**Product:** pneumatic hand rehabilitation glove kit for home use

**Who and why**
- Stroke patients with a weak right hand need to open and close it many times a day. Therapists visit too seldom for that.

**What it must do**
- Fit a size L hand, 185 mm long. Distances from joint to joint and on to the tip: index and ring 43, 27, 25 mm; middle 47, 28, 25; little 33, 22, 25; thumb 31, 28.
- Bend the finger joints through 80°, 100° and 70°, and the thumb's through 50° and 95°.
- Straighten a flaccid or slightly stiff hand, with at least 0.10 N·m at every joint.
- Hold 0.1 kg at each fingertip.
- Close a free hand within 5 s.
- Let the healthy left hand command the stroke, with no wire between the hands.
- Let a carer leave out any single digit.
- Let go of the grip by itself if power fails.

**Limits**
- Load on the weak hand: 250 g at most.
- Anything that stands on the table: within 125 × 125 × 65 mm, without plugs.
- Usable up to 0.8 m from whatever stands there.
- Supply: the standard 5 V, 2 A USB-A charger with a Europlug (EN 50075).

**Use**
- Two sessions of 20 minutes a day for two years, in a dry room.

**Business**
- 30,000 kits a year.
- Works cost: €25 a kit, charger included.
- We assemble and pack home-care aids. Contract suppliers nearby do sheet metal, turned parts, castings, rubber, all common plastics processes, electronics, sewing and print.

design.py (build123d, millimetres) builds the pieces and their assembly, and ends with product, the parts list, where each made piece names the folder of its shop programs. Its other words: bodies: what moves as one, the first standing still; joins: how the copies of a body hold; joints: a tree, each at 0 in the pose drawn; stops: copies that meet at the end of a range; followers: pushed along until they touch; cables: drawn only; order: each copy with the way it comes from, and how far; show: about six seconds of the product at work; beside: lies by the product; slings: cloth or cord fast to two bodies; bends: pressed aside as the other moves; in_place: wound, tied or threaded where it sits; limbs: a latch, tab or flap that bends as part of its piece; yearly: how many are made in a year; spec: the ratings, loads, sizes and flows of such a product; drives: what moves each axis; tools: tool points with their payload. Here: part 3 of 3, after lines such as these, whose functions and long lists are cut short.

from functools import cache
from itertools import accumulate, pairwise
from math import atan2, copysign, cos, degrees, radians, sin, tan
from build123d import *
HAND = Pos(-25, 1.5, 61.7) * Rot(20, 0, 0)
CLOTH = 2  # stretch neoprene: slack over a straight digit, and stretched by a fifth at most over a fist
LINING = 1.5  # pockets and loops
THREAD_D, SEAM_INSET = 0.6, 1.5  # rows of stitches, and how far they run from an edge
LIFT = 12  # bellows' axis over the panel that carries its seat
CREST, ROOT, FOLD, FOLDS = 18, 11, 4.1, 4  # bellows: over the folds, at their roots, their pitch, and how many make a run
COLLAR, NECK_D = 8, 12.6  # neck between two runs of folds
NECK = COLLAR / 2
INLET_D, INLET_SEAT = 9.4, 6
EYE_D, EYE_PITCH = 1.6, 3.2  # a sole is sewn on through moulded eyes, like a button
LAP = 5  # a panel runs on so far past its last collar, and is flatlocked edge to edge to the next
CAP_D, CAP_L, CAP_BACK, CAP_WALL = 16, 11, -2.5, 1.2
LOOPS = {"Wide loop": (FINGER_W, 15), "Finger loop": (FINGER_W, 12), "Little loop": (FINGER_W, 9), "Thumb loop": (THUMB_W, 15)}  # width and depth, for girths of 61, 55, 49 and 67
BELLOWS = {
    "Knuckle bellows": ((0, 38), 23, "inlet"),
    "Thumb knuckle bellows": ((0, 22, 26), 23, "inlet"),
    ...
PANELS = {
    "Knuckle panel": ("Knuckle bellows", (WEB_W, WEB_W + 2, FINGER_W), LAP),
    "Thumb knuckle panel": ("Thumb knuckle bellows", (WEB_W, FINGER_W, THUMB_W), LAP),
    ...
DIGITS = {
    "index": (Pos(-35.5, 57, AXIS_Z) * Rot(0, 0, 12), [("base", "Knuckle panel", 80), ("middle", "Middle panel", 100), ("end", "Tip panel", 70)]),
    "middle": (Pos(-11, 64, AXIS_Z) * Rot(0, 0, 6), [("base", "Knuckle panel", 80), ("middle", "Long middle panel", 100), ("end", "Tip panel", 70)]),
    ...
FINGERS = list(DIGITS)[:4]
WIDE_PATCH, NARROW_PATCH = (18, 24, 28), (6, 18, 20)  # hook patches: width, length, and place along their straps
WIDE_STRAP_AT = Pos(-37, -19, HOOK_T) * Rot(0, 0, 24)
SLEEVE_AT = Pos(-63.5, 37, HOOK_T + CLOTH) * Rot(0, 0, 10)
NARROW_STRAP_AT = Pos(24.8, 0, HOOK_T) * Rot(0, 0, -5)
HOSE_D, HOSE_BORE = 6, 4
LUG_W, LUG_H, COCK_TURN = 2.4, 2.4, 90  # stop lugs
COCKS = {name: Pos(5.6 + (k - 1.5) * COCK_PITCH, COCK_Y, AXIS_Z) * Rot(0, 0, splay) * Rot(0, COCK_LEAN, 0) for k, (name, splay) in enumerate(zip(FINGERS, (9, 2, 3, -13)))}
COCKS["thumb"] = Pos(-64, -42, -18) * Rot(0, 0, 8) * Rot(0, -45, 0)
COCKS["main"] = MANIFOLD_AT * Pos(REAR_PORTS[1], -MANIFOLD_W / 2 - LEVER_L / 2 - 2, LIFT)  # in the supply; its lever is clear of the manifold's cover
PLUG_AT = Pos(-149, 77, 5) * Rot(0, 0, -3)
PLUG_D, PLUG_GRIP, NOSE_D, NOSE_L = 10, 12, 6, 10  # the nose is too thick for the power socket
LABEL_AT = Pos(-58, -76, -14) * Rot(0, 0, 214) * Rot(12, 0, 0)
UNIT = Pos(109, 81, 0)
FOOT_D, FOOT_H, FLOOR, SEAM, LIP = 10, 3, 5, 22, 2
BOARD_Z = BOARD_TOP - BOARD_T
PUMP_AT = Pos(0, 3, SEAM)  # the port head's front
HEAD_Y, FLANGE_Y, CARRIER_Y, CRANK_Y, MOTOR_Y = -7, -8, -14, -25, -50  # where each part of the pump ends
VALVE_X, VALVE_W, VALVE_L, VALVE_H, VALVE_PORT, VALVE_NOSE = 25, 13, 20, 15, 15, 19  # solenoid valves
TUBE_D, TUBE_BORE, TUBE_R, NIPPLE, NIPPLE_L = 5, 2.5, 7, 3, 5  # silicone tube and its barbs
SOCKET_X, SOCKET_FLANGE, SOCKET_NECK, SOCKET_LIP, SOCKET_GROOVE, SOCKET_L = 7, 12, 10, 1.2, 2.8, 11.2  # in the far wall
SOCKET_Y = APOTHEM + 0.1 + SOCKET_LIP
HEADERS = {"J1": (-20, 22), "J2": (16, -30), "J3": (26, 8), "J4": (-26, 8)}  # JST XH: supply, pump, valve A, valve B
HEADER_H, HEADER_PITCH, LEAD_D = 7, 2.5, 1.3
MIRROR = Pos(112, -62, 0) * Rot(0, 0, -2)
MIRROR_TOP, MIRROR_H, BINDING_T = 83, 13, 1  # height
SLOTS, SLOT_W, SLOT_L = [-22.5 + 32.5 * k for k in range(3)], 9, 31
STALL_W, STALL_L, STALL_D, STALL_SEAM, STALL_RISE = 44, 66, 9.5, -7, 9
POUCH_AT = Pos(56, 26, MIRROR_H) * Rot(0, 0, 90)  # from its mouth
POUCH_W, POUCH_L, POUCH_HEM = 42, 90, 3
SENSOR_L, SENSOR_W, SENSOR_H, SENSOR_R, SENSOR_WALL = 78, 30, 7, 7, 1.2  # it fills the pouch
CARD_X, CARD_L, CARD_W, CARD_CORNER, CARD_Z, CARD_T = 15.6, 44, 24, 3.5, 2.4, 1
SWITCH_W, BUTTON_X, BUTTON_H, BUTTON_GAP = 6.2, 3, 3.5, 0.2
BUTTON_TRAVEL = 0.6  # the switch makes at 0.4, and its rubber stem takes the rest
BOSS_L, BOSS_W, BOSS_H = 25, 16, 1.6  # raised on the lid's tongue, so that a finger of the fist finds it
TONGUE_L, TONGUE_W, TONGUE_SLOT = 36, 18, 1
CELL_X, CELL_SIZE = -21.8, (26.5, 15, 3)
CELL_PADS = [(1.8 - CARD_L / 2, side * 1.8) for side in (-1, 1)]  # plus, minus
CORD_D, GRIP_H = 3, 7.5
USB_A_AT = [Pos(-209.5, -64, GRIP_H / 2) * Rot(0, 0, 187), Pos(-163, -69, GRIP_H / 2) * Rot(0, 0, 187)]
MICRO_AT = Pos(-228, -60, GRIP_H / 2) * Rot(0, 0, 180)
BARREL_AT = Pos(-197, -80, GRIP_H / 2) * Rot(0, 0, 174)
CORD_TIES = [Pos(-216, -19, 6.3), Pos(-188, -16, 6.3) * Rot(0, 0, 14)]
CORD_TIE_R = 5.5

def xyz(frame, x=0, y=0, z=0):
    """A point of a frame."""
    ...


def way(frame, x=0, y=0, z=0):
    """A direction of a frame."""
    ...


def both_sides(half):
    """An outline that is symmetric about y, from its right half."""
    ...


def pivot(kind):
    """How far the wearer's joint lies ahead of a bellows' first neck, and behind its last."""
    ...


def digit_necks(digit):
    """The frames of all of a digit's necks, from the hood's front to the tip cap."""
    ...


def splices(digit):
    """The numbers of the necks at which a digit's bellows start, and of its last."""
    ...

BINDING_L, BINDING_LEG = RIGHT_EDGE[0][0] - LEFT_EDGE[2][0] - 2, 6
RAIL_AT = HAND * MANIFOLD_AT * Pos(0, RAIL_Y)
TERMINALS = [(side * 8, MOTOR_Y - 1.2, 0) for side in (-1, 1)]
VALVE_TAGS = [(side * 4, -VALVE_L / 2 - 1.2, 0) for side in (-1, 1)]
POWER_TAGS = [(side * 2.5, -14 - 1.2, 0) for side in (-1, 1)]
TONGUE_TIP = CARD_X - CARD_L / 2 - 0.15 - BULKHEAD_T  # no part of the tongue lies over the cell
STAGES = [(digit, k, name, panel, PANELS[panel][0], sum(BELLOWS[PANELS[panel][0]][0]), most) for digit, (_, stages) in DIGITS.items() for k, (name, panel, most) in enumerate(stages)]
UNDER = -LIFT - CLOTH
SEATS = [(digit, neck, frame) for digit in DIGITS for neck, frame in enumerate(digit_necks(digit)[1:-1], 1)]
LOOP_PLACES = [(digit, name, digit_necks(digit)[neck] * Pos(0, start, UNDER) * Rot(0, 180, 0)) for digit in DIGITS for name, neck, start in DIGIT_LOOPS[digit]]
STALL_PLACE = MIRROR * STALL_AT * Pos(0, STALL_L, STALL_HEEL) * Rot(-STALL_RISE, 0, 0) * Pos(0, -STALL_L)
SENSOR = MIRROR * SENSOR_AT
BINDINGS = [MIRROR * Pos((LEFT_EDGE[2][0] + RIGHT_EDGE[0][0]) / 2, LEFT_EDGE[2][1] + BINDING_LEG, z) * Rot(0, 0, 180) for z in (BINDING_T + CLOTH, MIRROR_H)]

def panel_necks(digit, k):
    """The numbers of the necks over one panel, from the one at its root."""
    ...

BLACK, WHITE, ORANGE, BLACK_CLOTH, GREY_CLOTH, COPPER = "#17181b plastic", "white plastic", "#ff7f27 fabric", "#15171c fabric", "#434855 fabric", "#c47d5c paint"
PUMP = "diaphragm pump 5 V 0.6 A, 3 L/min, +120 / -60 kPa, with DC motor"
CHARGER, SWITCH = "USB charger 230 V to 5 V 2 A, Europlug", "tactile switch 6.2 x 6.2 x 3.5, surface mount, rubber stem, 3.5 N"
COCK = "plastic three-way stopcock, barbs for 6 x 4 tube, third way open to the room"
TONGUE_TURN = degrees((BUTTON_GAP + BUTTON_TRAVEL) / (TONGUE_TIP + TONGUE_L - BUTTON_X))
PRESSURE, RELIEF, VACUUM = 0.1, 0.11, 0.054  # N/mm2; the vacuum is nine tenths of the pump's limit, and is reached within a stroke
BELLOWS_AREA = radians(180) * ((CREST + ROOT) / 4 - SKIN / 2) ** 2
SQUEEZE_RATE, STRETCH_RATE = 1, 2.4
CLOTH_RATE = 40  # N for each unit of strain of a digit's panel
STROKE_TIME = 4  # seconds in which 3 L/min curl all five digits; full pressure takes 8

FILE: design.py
def digit_torques(digit, depth):
    """What is left for the wearer at a joint of this depth, in N m: opening with the digit straight, and closing at the end of its range.
    The collars ride on the cloth, so all of a digit's folds take one pitch."""
    stages = [(*BELLOWS[PANELS[panel][0]][:2], sum(pivot(PANELS[panel][0])), most) for _, panel, most in DIGITS[digit][1]]
    runs, cloth_z = splices(digit)[-1], LIFT + CLOTH / 2
    straight = sum(span for _, _, span, _ in stages)
    fist = straight + sum(arm * radians(most) for _, arm, _, most in stages)
    squeezed, stretched = ((length / runs - COLLAR) / FOLDS for length in (straight, fist))
    laid = runs * (COLLAR + FOLDS * FOLD) - sum(cloth_z * radians(sum(curls)) for curls, *_ in stages)
    strain = (fist - sum(cloth_z * radians(most) for *_, most in stages) - laid) / (laid - runs * EYE_PITCH)
    opening = (VACUUM * BELLOWS_AREA - SQUEEZE_RATE * (FOLD - squeezed)) * depth
    closing = (PRESSURE * BELLOWS_AREA - STRETCH_RATE * (stretched - FOLD)) * depth - CLOTH_RATE * strain * (depth - cloth_z)
    return opening / 1000, closing / 1000


def made(material, finish, *names, **more):
    return {name: {"folder": name.lower().replace(" ", "_"), "material": material, "finish": finish, **more} for name in names}


def bought(what, material, finish, grams=None, **more):
    return {"bought": what, "material": material, "finish": finish, **({"grams": grams} if grams else {}), **more}


def copies(name, *numbers):
    return [f"{name}-{n}" for n in numbers]


def put(names, frame=Location(), x=0, y=0, z=0, travel=30):
    return {"put": [names] if isinstance(names, str) else names, "from": way(frame, x, y, z), "travel": travel}


def lay(name):
    return {"put": [name]}


def thread(name):
    return {"put": [name], "in_place": "threaded"}

def numbered(names, n):
    """The name of the copy that stands at place n in a list of pieces' names."""
    return f"{names[n]}-{names[:n + 1].count(names[n])}"


bodies, joints, drives, slings, stops, tools, joins = {"frame": ["Cuff-1"]}, [], [], [], [], [], []
flat_sewing, hemming, actuators, plumbing, cocks = [], [], [], [], []
for d, digit in enumerate(DIGITS, 1):
    frames, ends, thumb = digit_necks(digit), splices(digit), digit == "thumb"
    cloth, tip = ("Cuff-1", "Thumb pocket-1") if thumb else ("Glove back-1", f"Tip pocket-{d}")
    hood, tray, cap = f"Inlet hood-{d}", f"Tip seat-{d}", f"Tip cap-{d}"
    seats = {neck: number for number, (owner, neck, _) in enumerate(SEATS, 1) if owner == digit}
    loops = [(numbered([name for _, name, _ in LOOP_PLACES], n), place) for n, (owner, _, place) in enumerate(LOOP_PLACES) if owner == digit]
    joins += [[hood, "Cuff-1", "sew"], *[[f"Collar-{number}", f"Anchor-{number}", "snap"] for number in seats.values()]]
    parent, behind, steps = "frame", hood, []
    for n, (owner, k, name, panel, kind, curl, most) in enumerate(STAGES):
        if owner != digit:
            continue
        joint, link, first, depth = f"{digit} {name}", f"{digit} link {k + 1}", frames[ends[k]], BELLOWS[kind][1]
        panel_copy, bellows_copy = (numbered([stage[column] for stage in STAGES], n) for column in (3, 4))
        carried = {neck: [f"Anchor-{seats[neck]}", f"Collar-{seats[neck]}"] for neck in panel_necks(digit, k)[bool(k):] if neck in seats}
        below = loops[k][0] if k < len(loops) else tip
        joins += [[bellows_copy, behind, "glue"], *[[sewn_on, panel_copy, "sew"] for sewn_on in (cloth, below, *[anchor for anchor, _ in carried.values()])]]
        hinge = {"type": "hinge", "on": parent, "at": xyz(first, 0, pivot(kind)[0], -depth), "axis": way(first, -1)}
        joints.append({"name": joint, **hinge, "moves": link, "range": [-curl, most - curl], "flexes": bellows_copy})
        before = BELLOWS[kind][0][-2]
        if before:  # a collar right over the joint rides on the cloth between two bending runs, and turns by its share
            rider = f"{joint} collar"
            bodies[rider] = carried.pop(ends[k + 1] - 1)
            joints[-1]["after"] = {rider: -before}
            joints.append({"name": rider, **hinge, "moves": rider, "range": [-before, most / 2 - before], "flexes": panel_copy})
        bodies[link] = [bellows_copy, panel_copy, below, *[copy for neck, pair in carried.items() if neck > 1 for copy in pair], *[tray, cap] * (below == tip)]
        opening, closing = digit_torques(digit, depth)
        drives.append({"joint": joint, "by": [behind, bellows_copy], "rated": round(min(opening, closing), 2), "peak": round(max(opening, closing), 2), "speed": most / STROKE_TIME})
        slings.append([panel_copy, parent, link])
        flat_sewing.append(put(panel_copy, first, y=1, z=1, travel=15))
        steps.append(put(bellows_copy, first, y=1) if k else lay(bellows_copy))
        parent, behind, cloth = link, bellows_copy, panel_copy
    joins += [[tray, cloth, "sew"], [cap, tray, "snap"]]
    flat_sewing += [put(hood, frames[0], z=1, travel=15), *[put(f"Anchor-{number}", frames[neck], z=1, travel=15) for neck, number in seats.items()], put(tray, frames[-1], z=1, travel=15)]
    hemming += [*[put(ring, place, z=1, travel=5) for ring, place in loops], put(tip, frames[-1], y=1, z=-1, travel=10)]
    outward = Vector(way(frames[0], z=1)) + Vector(way(frames[-1], z=1))
    actuators += [{"group": f"{digit} actuator", "steps": steps}, {"put": [f"@{digit} actuator"], "path": [tuple(Vector(way(frames[0], y=1)) * (INLET_SEAT + 1)), tuple(outward.normalized() * 60)]},
                  *[put(f"Collar-{number}", frames[neck], z=1, travel=20) for neck, number in seats.items()], put(cap, frames[-1], z=1, travel=20)]
    tools.append({"on": cap, "at": xyz(frames[-1], 0, CAP_L, UNDER), "payload_kg": 0.1})

    cock, body, plug, branch, feed = HAND * COCKS[digit], f"Cock body-{d}", f"Cock plug-{d}", f"{digit.title()} branch tube-1", f"{digit.title()} feed tube-1"
    joins += [[branch, hood, "glue"], [branch, body, "press"], [feed, body, "press"], [feed, "Distributor-1", "press"]]
    plumbing += [put(branch, frames[0], y=-1), put([body, plug], cock, y=-1), put(feed, cock, y=-1, travel=15)]

for d, (name, place) in enumerate(COCKS.items(), 1):
    cock, body, plug = HAND * place, f"Cock body-{d}", f"Cock plug-{d}"
    bodies[f"{name} lever"] = [plug]
    cocks.append({"name": f"{name} cock", "type": "hinge", "on": "frame", "moves": f"{name} lever", "at": xyz(cock), "axis": way(cock, z=1), "range": [0, COCK_TURN], "holds_by": [plug, body]})
    stops += [{"joint": f"{name} cock", "at": end, "between": [plug, body]} for end in (0, COCK_TURN)]

joins += [
    # Each hook patch also clings to the cuff's loop face
    *[[a, b, "sew"] for a, b in (("Glove back-1", "Cuff-1"), ("Web sleeve-1", "Cuff-1"), ("Wide strap-1", "Web sleeve-1"), ("Narrow strap-1", "Cuff-1"), ("Loose strap-1", "Cuff-1"),
                                 ("Wide hook patch-1", "Wide strap-1"), ("Wide hook patch-2", "Cuff-1"), ("Narrow hook patch-1", "Narrow strap-1"), ("Narrow hook patch-2", "Loose strap-1"))],
    ["Tube label-1", "Thumb feed tube-1", "glue"], ["Manifold base-1", "Cuff-1", "glue"], ["Distributor lid-1", "Distributor-1", "glue"],
    ["Supply tube-1", "Distributor-1", "press"], ["Supply tube-1", "Manifold base-1", "clamp"], ["Supply tube-1", "Manifold cover-1", "clamp"], ["Supply tube-1", "Cock body-6", "press"],
    ["Main hose-1", "Cock body-6", "press"], ["Main hose-1", "Hose plug-1", "press"], ["Hose tie-1", "Main hose-1", "tie"],
    ["Face panel-1", "Shell-1", "glue"], ["Light mask-1", "Face panel-1", "glue"], *[[pad, "Base-1", "glue"] for pad in copies("Foam pad", 1, 2, 3)], ["Foam sleeve-1", "Pump carrier-1", "glue"], ["Seal keeper-1", "Air socket-1", "glue"],
    *[join for k in (1, 2, 3, 4) for join in ([f"Touch spring-{k}", "Main board-1", "solder"], [f"Header-{k}", "Main board-1", "solder"], [f"Lead plug-{k}", f"Header-{k}", "press"], [f"Foot-{k}", "Base-1", "glue"])],
    *[[tube, port, "press"] for tube, *ports in (("Pump tube-1", "Pump head-1", "Solenoid valve-1"), ("Pump tube-2", "Pump head-1", "Vent valve-1"), ("Valve tube-2", "Solenoid valve-1", "Tee-1"), ("Valve tube-1", "Vent valve-1", "Tee-2"),
                                                 ("Short tube-1", "Tee-1", "Tee-2"), ("Short tube-2", "Tee-1", "Air socket-1"), ("Short tube-3", "Tee-2", "Relief valve-1")) for port in ports],
    *[[edge, panel, "sew"] for edge in ("Thumb side gusset-1", "Outer gusset-1", *copies("Fourchette", 1, 2), "Little fourchette-1") for panel in ("Mirror back-1", "Mirror palm-1")],
    *[[a, b, "sew"] for a, b in (("Cuff binding-1", "Mirror back-1"), ("Cuff binding-2", "Mirror palm-1"), ("Sensor pouch-1", "Mirror palm-1"), ("Stall quirk-1", "Mirror palm-1"), ("Stall back-1", "Stall quirk-1"), ("Stall face-1", "Stall quirk-1"),
                                 ("Stall face-1", "Stall back-1"), ("Stall lining-1", "Stall back-1"), ("Stall lining-1", "Stall face-1"))],
    ["Pouch label-1", "Sensor pouch-1", "glue"], ["Sensor lid-1", "Sensor case-1", "snap"], ["Push switch-1", "Sensor board-1", "solder"], ["Cell-1", "Sensor case-1", "glue"], ["Sensor case-1", "Mirror palm-1", "rests"],
]

# Supply and wiring. One rail: 5 V, 2 A from the charger, by the barrel cable, the power socket and lead J1 to the main board's 1.5 A fuse.
#   Pump motor, 0.6 A: MOSFET Q1, lead J2.  Valve A, on its outlet, 0.25 A: Q2, lead J3.  Vent valve B, on its inlet, 0.25 A: Q3, lead J4.  Each has a flyback diode.
#   Both valves on: the pump fills the glove from the room, and the hand closes.  Both off: it empties the glove into the room, and the hand opens.
#   Without power the glove so vents by itself, through B, the pump's flaps and A. If the controller hangs, its watchdog resets it, and the gates' pull-downs switch all three off.
#   Keys: four springs on the controller's touch inputs. The power key opens the hand and stops the pump; there is no electric emergency stop, but the main cock opens the glove to the room.
#   Mirror button: 3.7 V cell, charged at 45 mA by the micro-B cable; it reaches the main board by 433 MHz radio.
#   The bellows have no wire: air runs from the socket by the main hose, the main cock, the distributor and a stopcock to each digit.
def lead(header, pole, *route):
    """One wire of a lead. Its loop of slack lets the top lift 40, so that a finger reaches the plug."""
    x, y = HEADERS[header]
    start = (x + (pole - 0.5) * HEADER_PITCH, y, BOARD_Z - HEADER_H - 1.5)
    stations = [(start, (0, 0, -1)), *route]
    return {"d": LEAD_D, "finish": ("red pvc", "black pvc")[pole], "through": [["frame", xyz(UNIT, *point), heading] for point, heading in stations]}


def hank(first, last, tie, loops):
    """A cord from plug to plug, wound in long loops through its tie. Each loop: how far it reaches along the hank, and to the side."""
    stations = [(xyz(first[0], 0, -first[1] - 6), way(first[0], 0, -1))]
    for k in range(len(loops) + 1):
        ahead = (-1) ** k
        strand = tie * Rot(0, 360 * k / (len(loops) + 1) + 90, 0) * Pos(0, 0, CORD_TIE_R - CORD_D / 2 - 0.3)
        stations.append((xyz(strand), way(tie, 0, ahead)))
        if k < len(loops):
            reach, side, radius = loops[k]
            level = Pos(0, 0, (-4.5, -1.3, 1.9)[k // 2])
            stations += [(xyz(tie * level, side + radius * ahead, ahead * (reach - abs(radius))), way(tie, 0, ahead)), (xyz(tie * level, side, ahead * reach), way(tie, -radius * ahead)),
                         (xyz(tie * level, side - radius * ahead, ahead * (reach - abs(radius))), way(tie, 0, -ahead))]
    stations.append((xyz(last[0], 0, -last[1] - 6), way(last[0], 0, 1)))
    return {"d": CORD_D, "finish": "white pvc", "through": [["frame", point, heading] for point, heading in stations]}


def stitches(frame, corners, z, finish):
    """Straight rows of stitches, from corner to corner of a flat piece."""
    return [{"d": THREAD_D, "finish": finish, "through": [["frame", xyz(frame, *corner, z), way(frame, b[0] - a[0], b[1] - a[1])] for corner in (a, b)]} for a, b in zip(corners, corners[1:])]


def box_stitch(frame, width, length, middle):
    """The stitches that hold a hook patch under its strap."""
    corners = both_sides([(width / 2 - 0.5, middle + end * (length / 2 - 0.5)) for end in (-1, 1)])
    return stitches(frame, corners + corners[:1], CLOTH, ORANGE_THREAD)


def edge_stitch(digit, k, neck, across, y, heading=1):
    """A place on the row of stitches along a panel's edge, which lies so far across from the digit's middle."""
    frame = digit_necks(digit)[neck]
    return [f"{digit} link {k + 1}", xyz(frame, across - copysign(SEAM_INSET, across), y, -LIFT), way(frame, y=heading)]


def overlock(digit, k, panel, side):
    """The stitches along one edge of a digit's panel. Between two fingers they start at the web."""
    (root, root_w), *seats = zip(panel_necks(digit, k), PANELS[panel][1])
    webbed = not k and any(digit == web[side < 0] for web in WEBS)
    stations = [(root, root_w, LAP)] * (not webbed) + [(neck, width, y) for neck, width in seats for y in (-NECK, NECK)]
    return {"d": THREAD_D, "finish": ORANGE_THREAD, "through": [edge_stitch(digit, k, neck, side * width / 2, y) for neck, width, y in stations]}


def web_turn(web):
    """The overlock turns round the web, from one finger to the next."""
    width = PANELS["Knuckle panel"][1][1]
    return {"d": THREAD_D, "finish": ORANGE_THREAD, "through": [edge_stitch(digit, 0, 2, side * width / 2, -NECK, -side) for digit, side in zip(web, (1, -1))]}


WEBS = [FINGERS[:2], FINGERS[1:3]]
ORANGE_THREAD, BLACK_THREAD = "#d95410 fabric", "#0c0c0e fabric"
seams = [
    *[overlock(digit, k, panel, side) for digit, k, _, panel, *_ in STAGES for side in (-1, 1)], *map(web_turn, WEBS),
    *box_stitch(HAND * WIDE_STRAP_AT, *WIDE_PATCH), *box_stitch(HAND * NARROW_STRAP_AT, *NARROW_PATCH),
    *stitches(HAND * SLEEVE_AT, [(-3, 2), (-7, 56)], CLOTH, ORANGE_THREAD),
    *[row for corners in ([(-7, 84), (-6, 108)], [(-4.5, 9), (4.5, 9)]) for row in stitches(HAND * NARROW_STRAP_AT, corners, CLOTH, ORANGE_THREAD)],
    *stitches(STALL_PLACE, [(STALL_SEAM, y) for y in (SEAM_INSET, STALL_L - STALL_D)], STALL_D, BLACK_THREAD),
    *stitches(STALL_PLACE, [(side * (STALL_W / 2 - STALL_D), SEAM_INSET) for side in (-1, 1)], STALL_D, BLACK_THREAD),
    *stitches(MIRROR * POUCH_AT, both_sides([(POUCH_W / 2 - 1, 1), (POUCH_W / 2 - 1, POUCH_L - 1)]), LINING, BLACK_THREAD),
    *stitches(BINDINGS[1], [(side * (BINDING_L / 2 - 1), SEAM_INSET) for side in (-1, 1)], BINDING_T, BLACK_THREAD),
    *[row for x in SLOTS for side in (-1, 1) for row in stitches(MIRROR, [(x + side * (SLOT_W / 2 + 1), y) for y in (MIRROR_TOP - 1, MIRROR_TOP - SLOT_L + SLOT_W / 2)], MIRROR_H, BLACK_THREAD)],
]

cables = [
    *[lead("J1", pole, ((-29, 31 + 2 * pole, 30), (-0.7, 0.5, -0.5)), ((-35, 33 + 2 * pole, 18), (0, 0.3, -1)), ((-24, 39 + 2 * pole, 9), (1, 0.3, 0)), ((x - SOCKET_X, SOCKET_Y + y - 0.6, SEAM - 1), (0, 0, 1))) for pole, (x, y, _) in enumerate(POWER_TAGS)],
    *[lead("J2", pole, ((19 + 2 * pole, -25, 14), (0.3, 0, -1)), ((22 + 2 * pole, -31, 8), (0, -1, 0)), ((20 + 2 * pole, -38, 16), (-0.2, -0.2, 1)), ((13 + pole, -45, 33 - 3 * pole), (-1, -0.5, 0.2)), ((x, PUMP_AT.position.Y + y - 0.4, SEAM + 1), (0, 0, -1)))
      for pole, (x, y, _) in enumerate(TERMINALS)],
    *[lead(header, pole, ((side * 36, 6 + 3 * pole, 31), (side, 0, -0.3)), ((side * (44 + 2 * pole), 5, 20), (0, -0.4, -1)), ((side * (44 + 2 * pole), -8, 9 + 2 * pole), (-side * 0.2, -1, 0)),
           ((side * 36, -13, 12 + 2 * pole), (-side, -0.2, 0.5)), ((side * VALVE_X + x, y - 5, SEAM - 4), (-side * 0.2, 0, 1)), ((side * VALVE_X + x, y - 1.2, SEAM + z), (0, 1, 0)))
      for header, side in (("J3", 1), ("J4", -1)) for pole, (x, y, z) in enumerate(VALVE_TAGS)],
    *[{"d": 0.8, "finish": finish, "through": [["frame", xyz(SENSOR, CELL_X + CELL_SIZE[0] / 2, y, CARD_Z + CARD_T + 0.6), way(SENSOR, 1)], ["frame", xyz(SENSOR, CARD_X + x, y, CARD_Z + CARD_T + 0.4), way(SENSOR, 1)]]}
      for (x, y), finish in zip(CELL_PADS, ("red pvc", "black pvc"))],
    hank((USB_A_AT[0], 18), (MICRO_AT, 16), CORD_TIES[0], [(52, 2, 9), (28, -3, 9), (50, -5, 9)]),
    hank((USB_A_AT[1], 18), (BARREL_AT, 14), CORD_TIES[1], [(58, 4, 9), (50, -4, 13), (50, 6, 9), (42, -6, 10), (32, -2, 9)]),
]

STRAIGHT = {joint["name"]: joint["range"][0] for joint in joints}
STRAIGHT["thumb base"] /= 3
CURLED = dict.fromkeys(STRAIGHT, 0)
PUMP_PARTS = ["Pump motor-1", "Pump rotor-1", "Pump crankcase-1", "Pump carrier-1", "Pump diaphragm-1", "Pump head-1", *copies("Pump screw", 1, 2, 3)]

product = {
    "name": "Pneumatic hand rehabilitation glove kit",
    "yearly": 30000,
    "pieces": {
        **made("fabric", ORANGE, "Glove back", *PANELS, *LOOPS, "Tip pocket", "Thumb pocket", "Wide strap", "Web sleeve", "Narrow strap", "Loose strap"),
        **made("fabric", BLACK_CLOTH, "Cuff", "Wide hook patch", "Narrow hook patch", "Mirror back", "Thumb side gusset", "Outer gusset", "Fourchette", "Little fourchette", "Cuff binding", "Stall back", "Stall lining", "Stall quirk"),
        **made("fabric", GREY_CLOTH, "Mirror palm", "Sensor pouch", "Stall face"),
        **made("fabric", "white fabric", "Tube label", "Pouch label"),
        **made("PVC", "#0c0c0e plastic", *BELLOWS, flexible=True),
        **made("PA6", "#30333a plastic", "Anchor", "Collar", "Tip seat", "Tip cap"),
        **made("ABS", "#30333a plastic", "Inlet hood"),  # cyclohexanone cement takes on ABS, PVC and polyurethane alike
        **made("ABS", BLACK, "Manifold base", "Manifold cover", "Distributor", "Distributor lid", "Light mask", "Pump clamp", "Sensor case", "Sensor lid"),
        **made("acetal (POM)", WHITE, "Hose plug"),
        **made("ABS", WHITE, "Air socket", "Seal keeper"),
        **made("ABS", COPPER, "Shell", "Base"),
        **made("acrylic", "#a9cbf0 plastic", "Face panel"),
        **made("foam", "black foam", "Foam sleeve", "Foam pad"),
        **made("FR4", "green", "Main board", "Sensor board"),
        **made("spring steel", "tin", "Touch spring"),
        **{f"{digit.title()} {kind} tube": bought(f"polyurethane tube 6 x 4, cut for the {digit} {kind}", "TPU", "#0c0c0e plastic", tube=HOSE_D) for digit in DIGITS for kind in ("branch", "feed")},
        "Supply tube": bought("rubber air hose 6 x 4, cut for the supply", "rubber EPDM", "#262a32 rubber", tube=HOSE_D),
        "Main hose": bought("rubber air hose 6 x 4, 0.87 m", "rubber EPDM", "#262a32 rubber", tube=HOSE_D),
        "Cock body": bought(COCK, "acetal (POM)", WHITE, 1.1),
        "Cock plug": bought(COCK, "acetal (POM)", WHITE, 1.2),
        "Hose tie": bought("twist tie, 90 long", "PVC", WHITE, flexible=True),
        "Cord tie": bought("twist tie, 70 long", "PVC", WHITE, flexible=True),
        "Small screw": {"bought": "TAPPING 2.2x6.5"},
        "Case screw": {"bought": "TAPPING 2.9x9.5"},
        "Foot": {"bought": "FOOT 10x3"},
        "O-ring": {"bought": "ORING 5.5x1.5"},
        "Pump motor": bought(PUMP, "steel", "zinc steel", 28),
        "Pump rotor": bought(PUMP, "steel", "copper", 14),
        "Pump crankcase": bought(PUMP, "ABS", WHITE, 4),
        "Pump carrier": bought(PUMP, "ABS", WHITE, 2),
        "Pump diaphragm": bought(PUMP, "rubber EPDM", "black rubber", 1.2),
        "Pump head": bought(PUMP, "ABS", "#efe6c8 plastic", 4),
        "Pump screw": bought(PUMP, "steel", "blackened steel", 0.5),
        "Solenoid valve": bought("miniature solenoid valve 3/2, normally closed, 5 V 0.25 A, 350 kPa", "steel", "zinc steel", 16),
        "Vent valve": bought("miniature solenoid valve 3/2, normally open, 5 V 0.25 A, 350 kPa", "steel", "zinc steel", 16),
        "Relief valve": bought("miniature relief valve 110 kPa, 3 mm barb", "acetal (POM)", WHITE, 0.8),
        "Tee": bought("barbed tee 3 mm", "PP", WHITE),
        **{name: bought(f"silicone tube 5 x 2.5, {length} long", "silicone", "#e4e6ea rubber", tube=TUBE_D) for name, length in (("Pump tube", 24), ("Valve tube", 24), ("Short tube", 9))},
        "Power socket": bought("DC socket 5.5 x 2.1, groove mount, 3 A", "PBT-GF30", BLACK, 2),
        "Header": bought("JST XH header B2B-XH-A, 3 A", "PA6", WHITE, 0.3),
        "Lead plug": bought("JST XH plug XHP-2, 3 A", "PA6", WHITE, 0.2),
        "Push switch": bought(SWITCH, "PA6", "nickel", 0.2),
        "Switch plunger": bought(SWITCH, "PA6", BLACK, 0.03),
        "Cell": bought("lithium polymer pouch cell 301525, 3.7 V, 90 mAh, with protection board and thermistor", "foil pouch, lithium polymer", "silver foil", 2.6),  # the thermistor works on that board, so two leads leave it
        "Charger": bought(CHARGER, "PC", WHITE, 42),
        "Charger pin": bought(CHARGER, "brass", "nickel", 1),
        "USB-A grip": bought("USB plug, USB-A, moulded on its cable, 2 A", "PVC", WHITE, 3),
        "USB-A shell": bought("USB plug, USB-A, moulded on its cable, 2 A", "stainless steel 304", "nickel", 1.3),
        "Micro-B grip": bought("USB plug, micro-B, moulded on its cable, 2 A", "PVC", WHITE, 1.6),
        "Micro-B shell": bought("USB plug, micro-B, moulded on its cable, 2 A", "stainless steel 304", "nickel", 0.2),
        "Barrel grip": bought("DC plug 5.5 x 2.1, moulded on its cable, 2 A", "PVC", WHITE, 1.4),
        "Barrel": bought("DC plug 5.5 x 2.1, moulded on its cable, 2 A", "brass", "nickel", 1.2),
        "Ball": bought("spiked massage ball 70", "PVC", "#1596ee plastic", 36),
    },
    "bodies": {**bodies, "pump rotor": ["Pump rotor-1"], "plunger": ["Switch plunger-1"]},
    "joins": joins,
    "joints": [*joints, *cocks,
               {"name": "pump", "type": "hinge", "on": "frame", "moves": "pump rotor", "at": xyz(UNIT * PUMP_AT, 0, CRANK_Y), "axis": way(UNIT, 0, 1)},
               {"name": "switch", "type": "slide", "on": "frame", "moves": "plunger", "at": xyz(SENSOR, BUTTON_X, 0, CARD_Z + CARD_T + 1), "axis": (0, 0, -1), "range": [0, BUTTON_TRAVEL]}],
    "limbs": [{"name": "mirror button", "of": "Sensor lid-1", "box": [(TONGUE_TIP - 0.3, -TONGUE_W / 2 - 0.3, -BUTTON_H), (TONGUE_TIP + TONGUE_L, TONGUE_W / 2 + 0.3, SENSOR_WALL + BOSS_H + 0.1)],
               "at": xyz(SENSOR, TONGUE_TIP + TONGUE_L, 0, SENSOR_H + SENSOR_WALL / 2), "axis": way(SENSOR, 0, -1), "range": [0, round(TONGUE_TURN, 1)]}],
    "followers": [{"joint": "switch", "between": ["Switch plunger-1", "mirror button"], "toward": -1}],
    "stops": [*stops, {"joint": "mirror button", "at": round(TONGUE_TURN, 1), "between": ["mirror button", "Sensor board-1"]}],
    "slings": slings,
    "bends": [["Pump diaphragm-1", "Pump rotor-1"]],
    "drives": [*drives, {"joint": "pump", "by": ["Pump motor-1", "Pump rotor-1"], "rated": 0.004, "peak": 0.015, "speed": 27000}],
    "tools": tools,
    "cables": [*cables, *seams],
    "beside": ["Ball-1", "Charger-1", *copies("Charger pin", 1, 2)],
    "order": [
        lay("Cuff-1"), put("Wide hook patch-2", HAND, y=-1, travel=70), put("Glove back-1", HAND, y=1),
        {"group": "wide strap", "steps": [lay("Wide strap-1"), put("Wide hook patch-1", HAND, z=-1), put("Web sleeve-1", HAND * SLEEVE_AT, y=1)]}, put("@wide strap", HAND * SLEEVE_AT, y=1, travel=70),
        {"group": "narrow strap", "steps": [lay("Narrow strap-1"), put("Narrow hook patch-1", HAND, z=-1)]}, put("@narrow strap", HAND * NARROW_STRAP_AT, y=1, travel=110),
        *flat_sewing, *hemming, *actuators, *plumbing, put("Tube label-1", HAND * LABEL_AT, z=1),
        {"group": "distributor", "steps": [lay("Distributor-1"), put("Distributor lid-1", HAND, z=1)]}, {"group": "manifold", "steps": [lay("Manifold base-1"), put("@distributor", HAND, z=1)]}, put("@manifold", RAIL_AT, y=-1),
        put("Supply tube-1", RAIL_AT, y=-1, travel=15), put(["Cock body-6", "Cock plug-6"], RAIL_AT, y=-1),
        put("Main hose-1", RAIL_AT, y=-1, travel=10), put("Hose plug-1", PLUG_AT, y=1), {"put": ["Hose tie-1"], "in_place": "tied"},
        put("Manifold cover-1", HAND, z=1), put(copies("Small screw", 1, 2), HAND, z=-1, travel=10),
        {"group": "loose strap", "steps": [lay("Loose strap-1"), put("Narrow hook patch-2", HAND, z=-1)]}, put("@loose strap", HAND, z=1, travel=50),
        {"group": "pump unit", "steps": [
            lay("Base-1"), put(copies("Foam pad", 1, 2, 3), z=1),
            {"group": "air circuit", "steps": [
                {"put": PUMP_PARTS}, put("Foam sleeve-1", y=1), put(copies("Pump tube", 1, 2), y=1), put("Solenoid valve-1", x=1), put("Vent valve-1", x=-1),
                {"group": "tees", "steps": [
                    lay("Tee-1"), put("Short tube-1", x=-1), put("Tee-2", x=-1), put("Valve tube-2", x=1), put("Valve tube-1", x=-1), put("Short tube-2", y=1), put("Short tube-3", z=1), put("Relief valve-1", z=1),
                    put("Air socket-1", y=1), put("O-ring-1", y=1), put("Seal keeper-1", y=1)]},
                put("@tees", y=1)]},
            put("@air circuit", z=1, travel=50), put("Power socket-1", z=1), put("Pump clamp-1", z=1), put(copies("Small screw", 7, 8), z=1),
            {"group": "top", "steps": [
                lay("Shell-1"), put("Face panel-1", z=1), put("Light mask-1", z=-1, travel=50),
                {"group": "board", "steps": [lay("Main board-1"), put(copies("Touch spring", 1, 2, 3, 4), z=1), put(copies("Header", 1, 2, 3, 4), z=-1)]},
                put("@board", z=-1, travel=50), put(copies("Small screw", 3, 4, 5, 6), z=-1), put(copies("Lead plug", 1, 2, 3, 4), z=-1)]},
            put("@top", z=1, travel=50), put(copies("Case screw", 1, 2, 3, 4), z=-1, travel=50), put(copies("Foot", 1, 2, 3, 4), z=-1)]},
        put("@pump unit", z=1, travel=60),
        {"group": "mirror glove", "steps": [
            lay("Mirror back-1"), put("Cuff binding-1", MIRROR, y=-1), put([*copies("Fourchette", 1, 2), "Little fourchette-1"], MIRROR, y=1, travel=40), put("Thumb side gusset-1", MIRROR, x=-1), put("Outer gusset-1", MIRROR, x=1),
            put("Mirror palm-1", z=1), put("Cuff binding-2", MIRROR, y=-1), put("Sensor pouch-1", z=1), put("Pouch label-1", z=1), put("Stall quirk-1", z=1),
            {"group": "stall", "steps": [lay("Stall back-1"), put("Stall lining-1", STALL_PLACE, z=-1), put("Stall face-1", STALL_PLACE, x=-1)]}, put("@stall", z=1),
            {"group": "sensor", "steps": [lay("Sensor case-1"), put("Cell-1", z=1), put("Sensor board-1", z=1), put(["Push switch-1", "Switch plunger-1"], z=1), put("Sensor lid-1", z=1)]}, put("@sensor", MIRROR, x=1, travel=80)]},
        put("@mirror glove", z=1),
        put(["Charger-1", *copies("Charger pin", 1, 2)], z=1), put(["USB-A grip-1", "USB-A shell-1"], z=1), put(["USB-A grip-2", "USB-A shell-2"], z=1),
        put(["Micro-B grip-1", "Micro-B shell-1"], z=1), put(["Barrel grip-1", "Barrel-1"], z=1), {"put": copies("Cord tie", 1, 2), "in_place": "tied"}, put("Ball-1", z=1, travel=80),
    ],
    "show": [
        {"move": {**STRAIGHT, "pump": 1440}, "seconds": 1.4},
        {"move": {"mirror button": round(TONGUE_TURN, 1)}, "seconds": 0.2},
        {"move": {**CURLED, "pump": 2880}, "seconds": 1.4},
        {"move": {"little cock": COCK_TURN, "mirror button": 0}, "seconds": 0.5},
        {"move": {**{joint: angle for joint, angle in STRAIGHT.items() if "little" not in joint}, "pump": 4320}, "seconds": 1.3},
        {"move": {**CURLED, "pump": 5760}, "seconds": 1.3},
    ],
    "spec": {
        "grams": 540,
        "volts": 5, "watts": 6,
        "loads": [{"in": copy, "bar": 10 * RELIEF} for copy in ("Distributor-1", "Knuckle bellows-1", "Middle bellows-1", "Cock body-1")],
        "flows": [{"of": "air", "bar": 10 * PRESSURE, "in": xyz(PLUG_AT, 0, PLUG_GRIP + NOSE_L - 1), "out": xyz(digit_necks(digit)[-1], 0, 2), "open": {f"{digit} cock": 0}, "shut": {f"{digit} cock": COCK_TURN}, "bore": 2} for digit in DIGITS],
    },
}
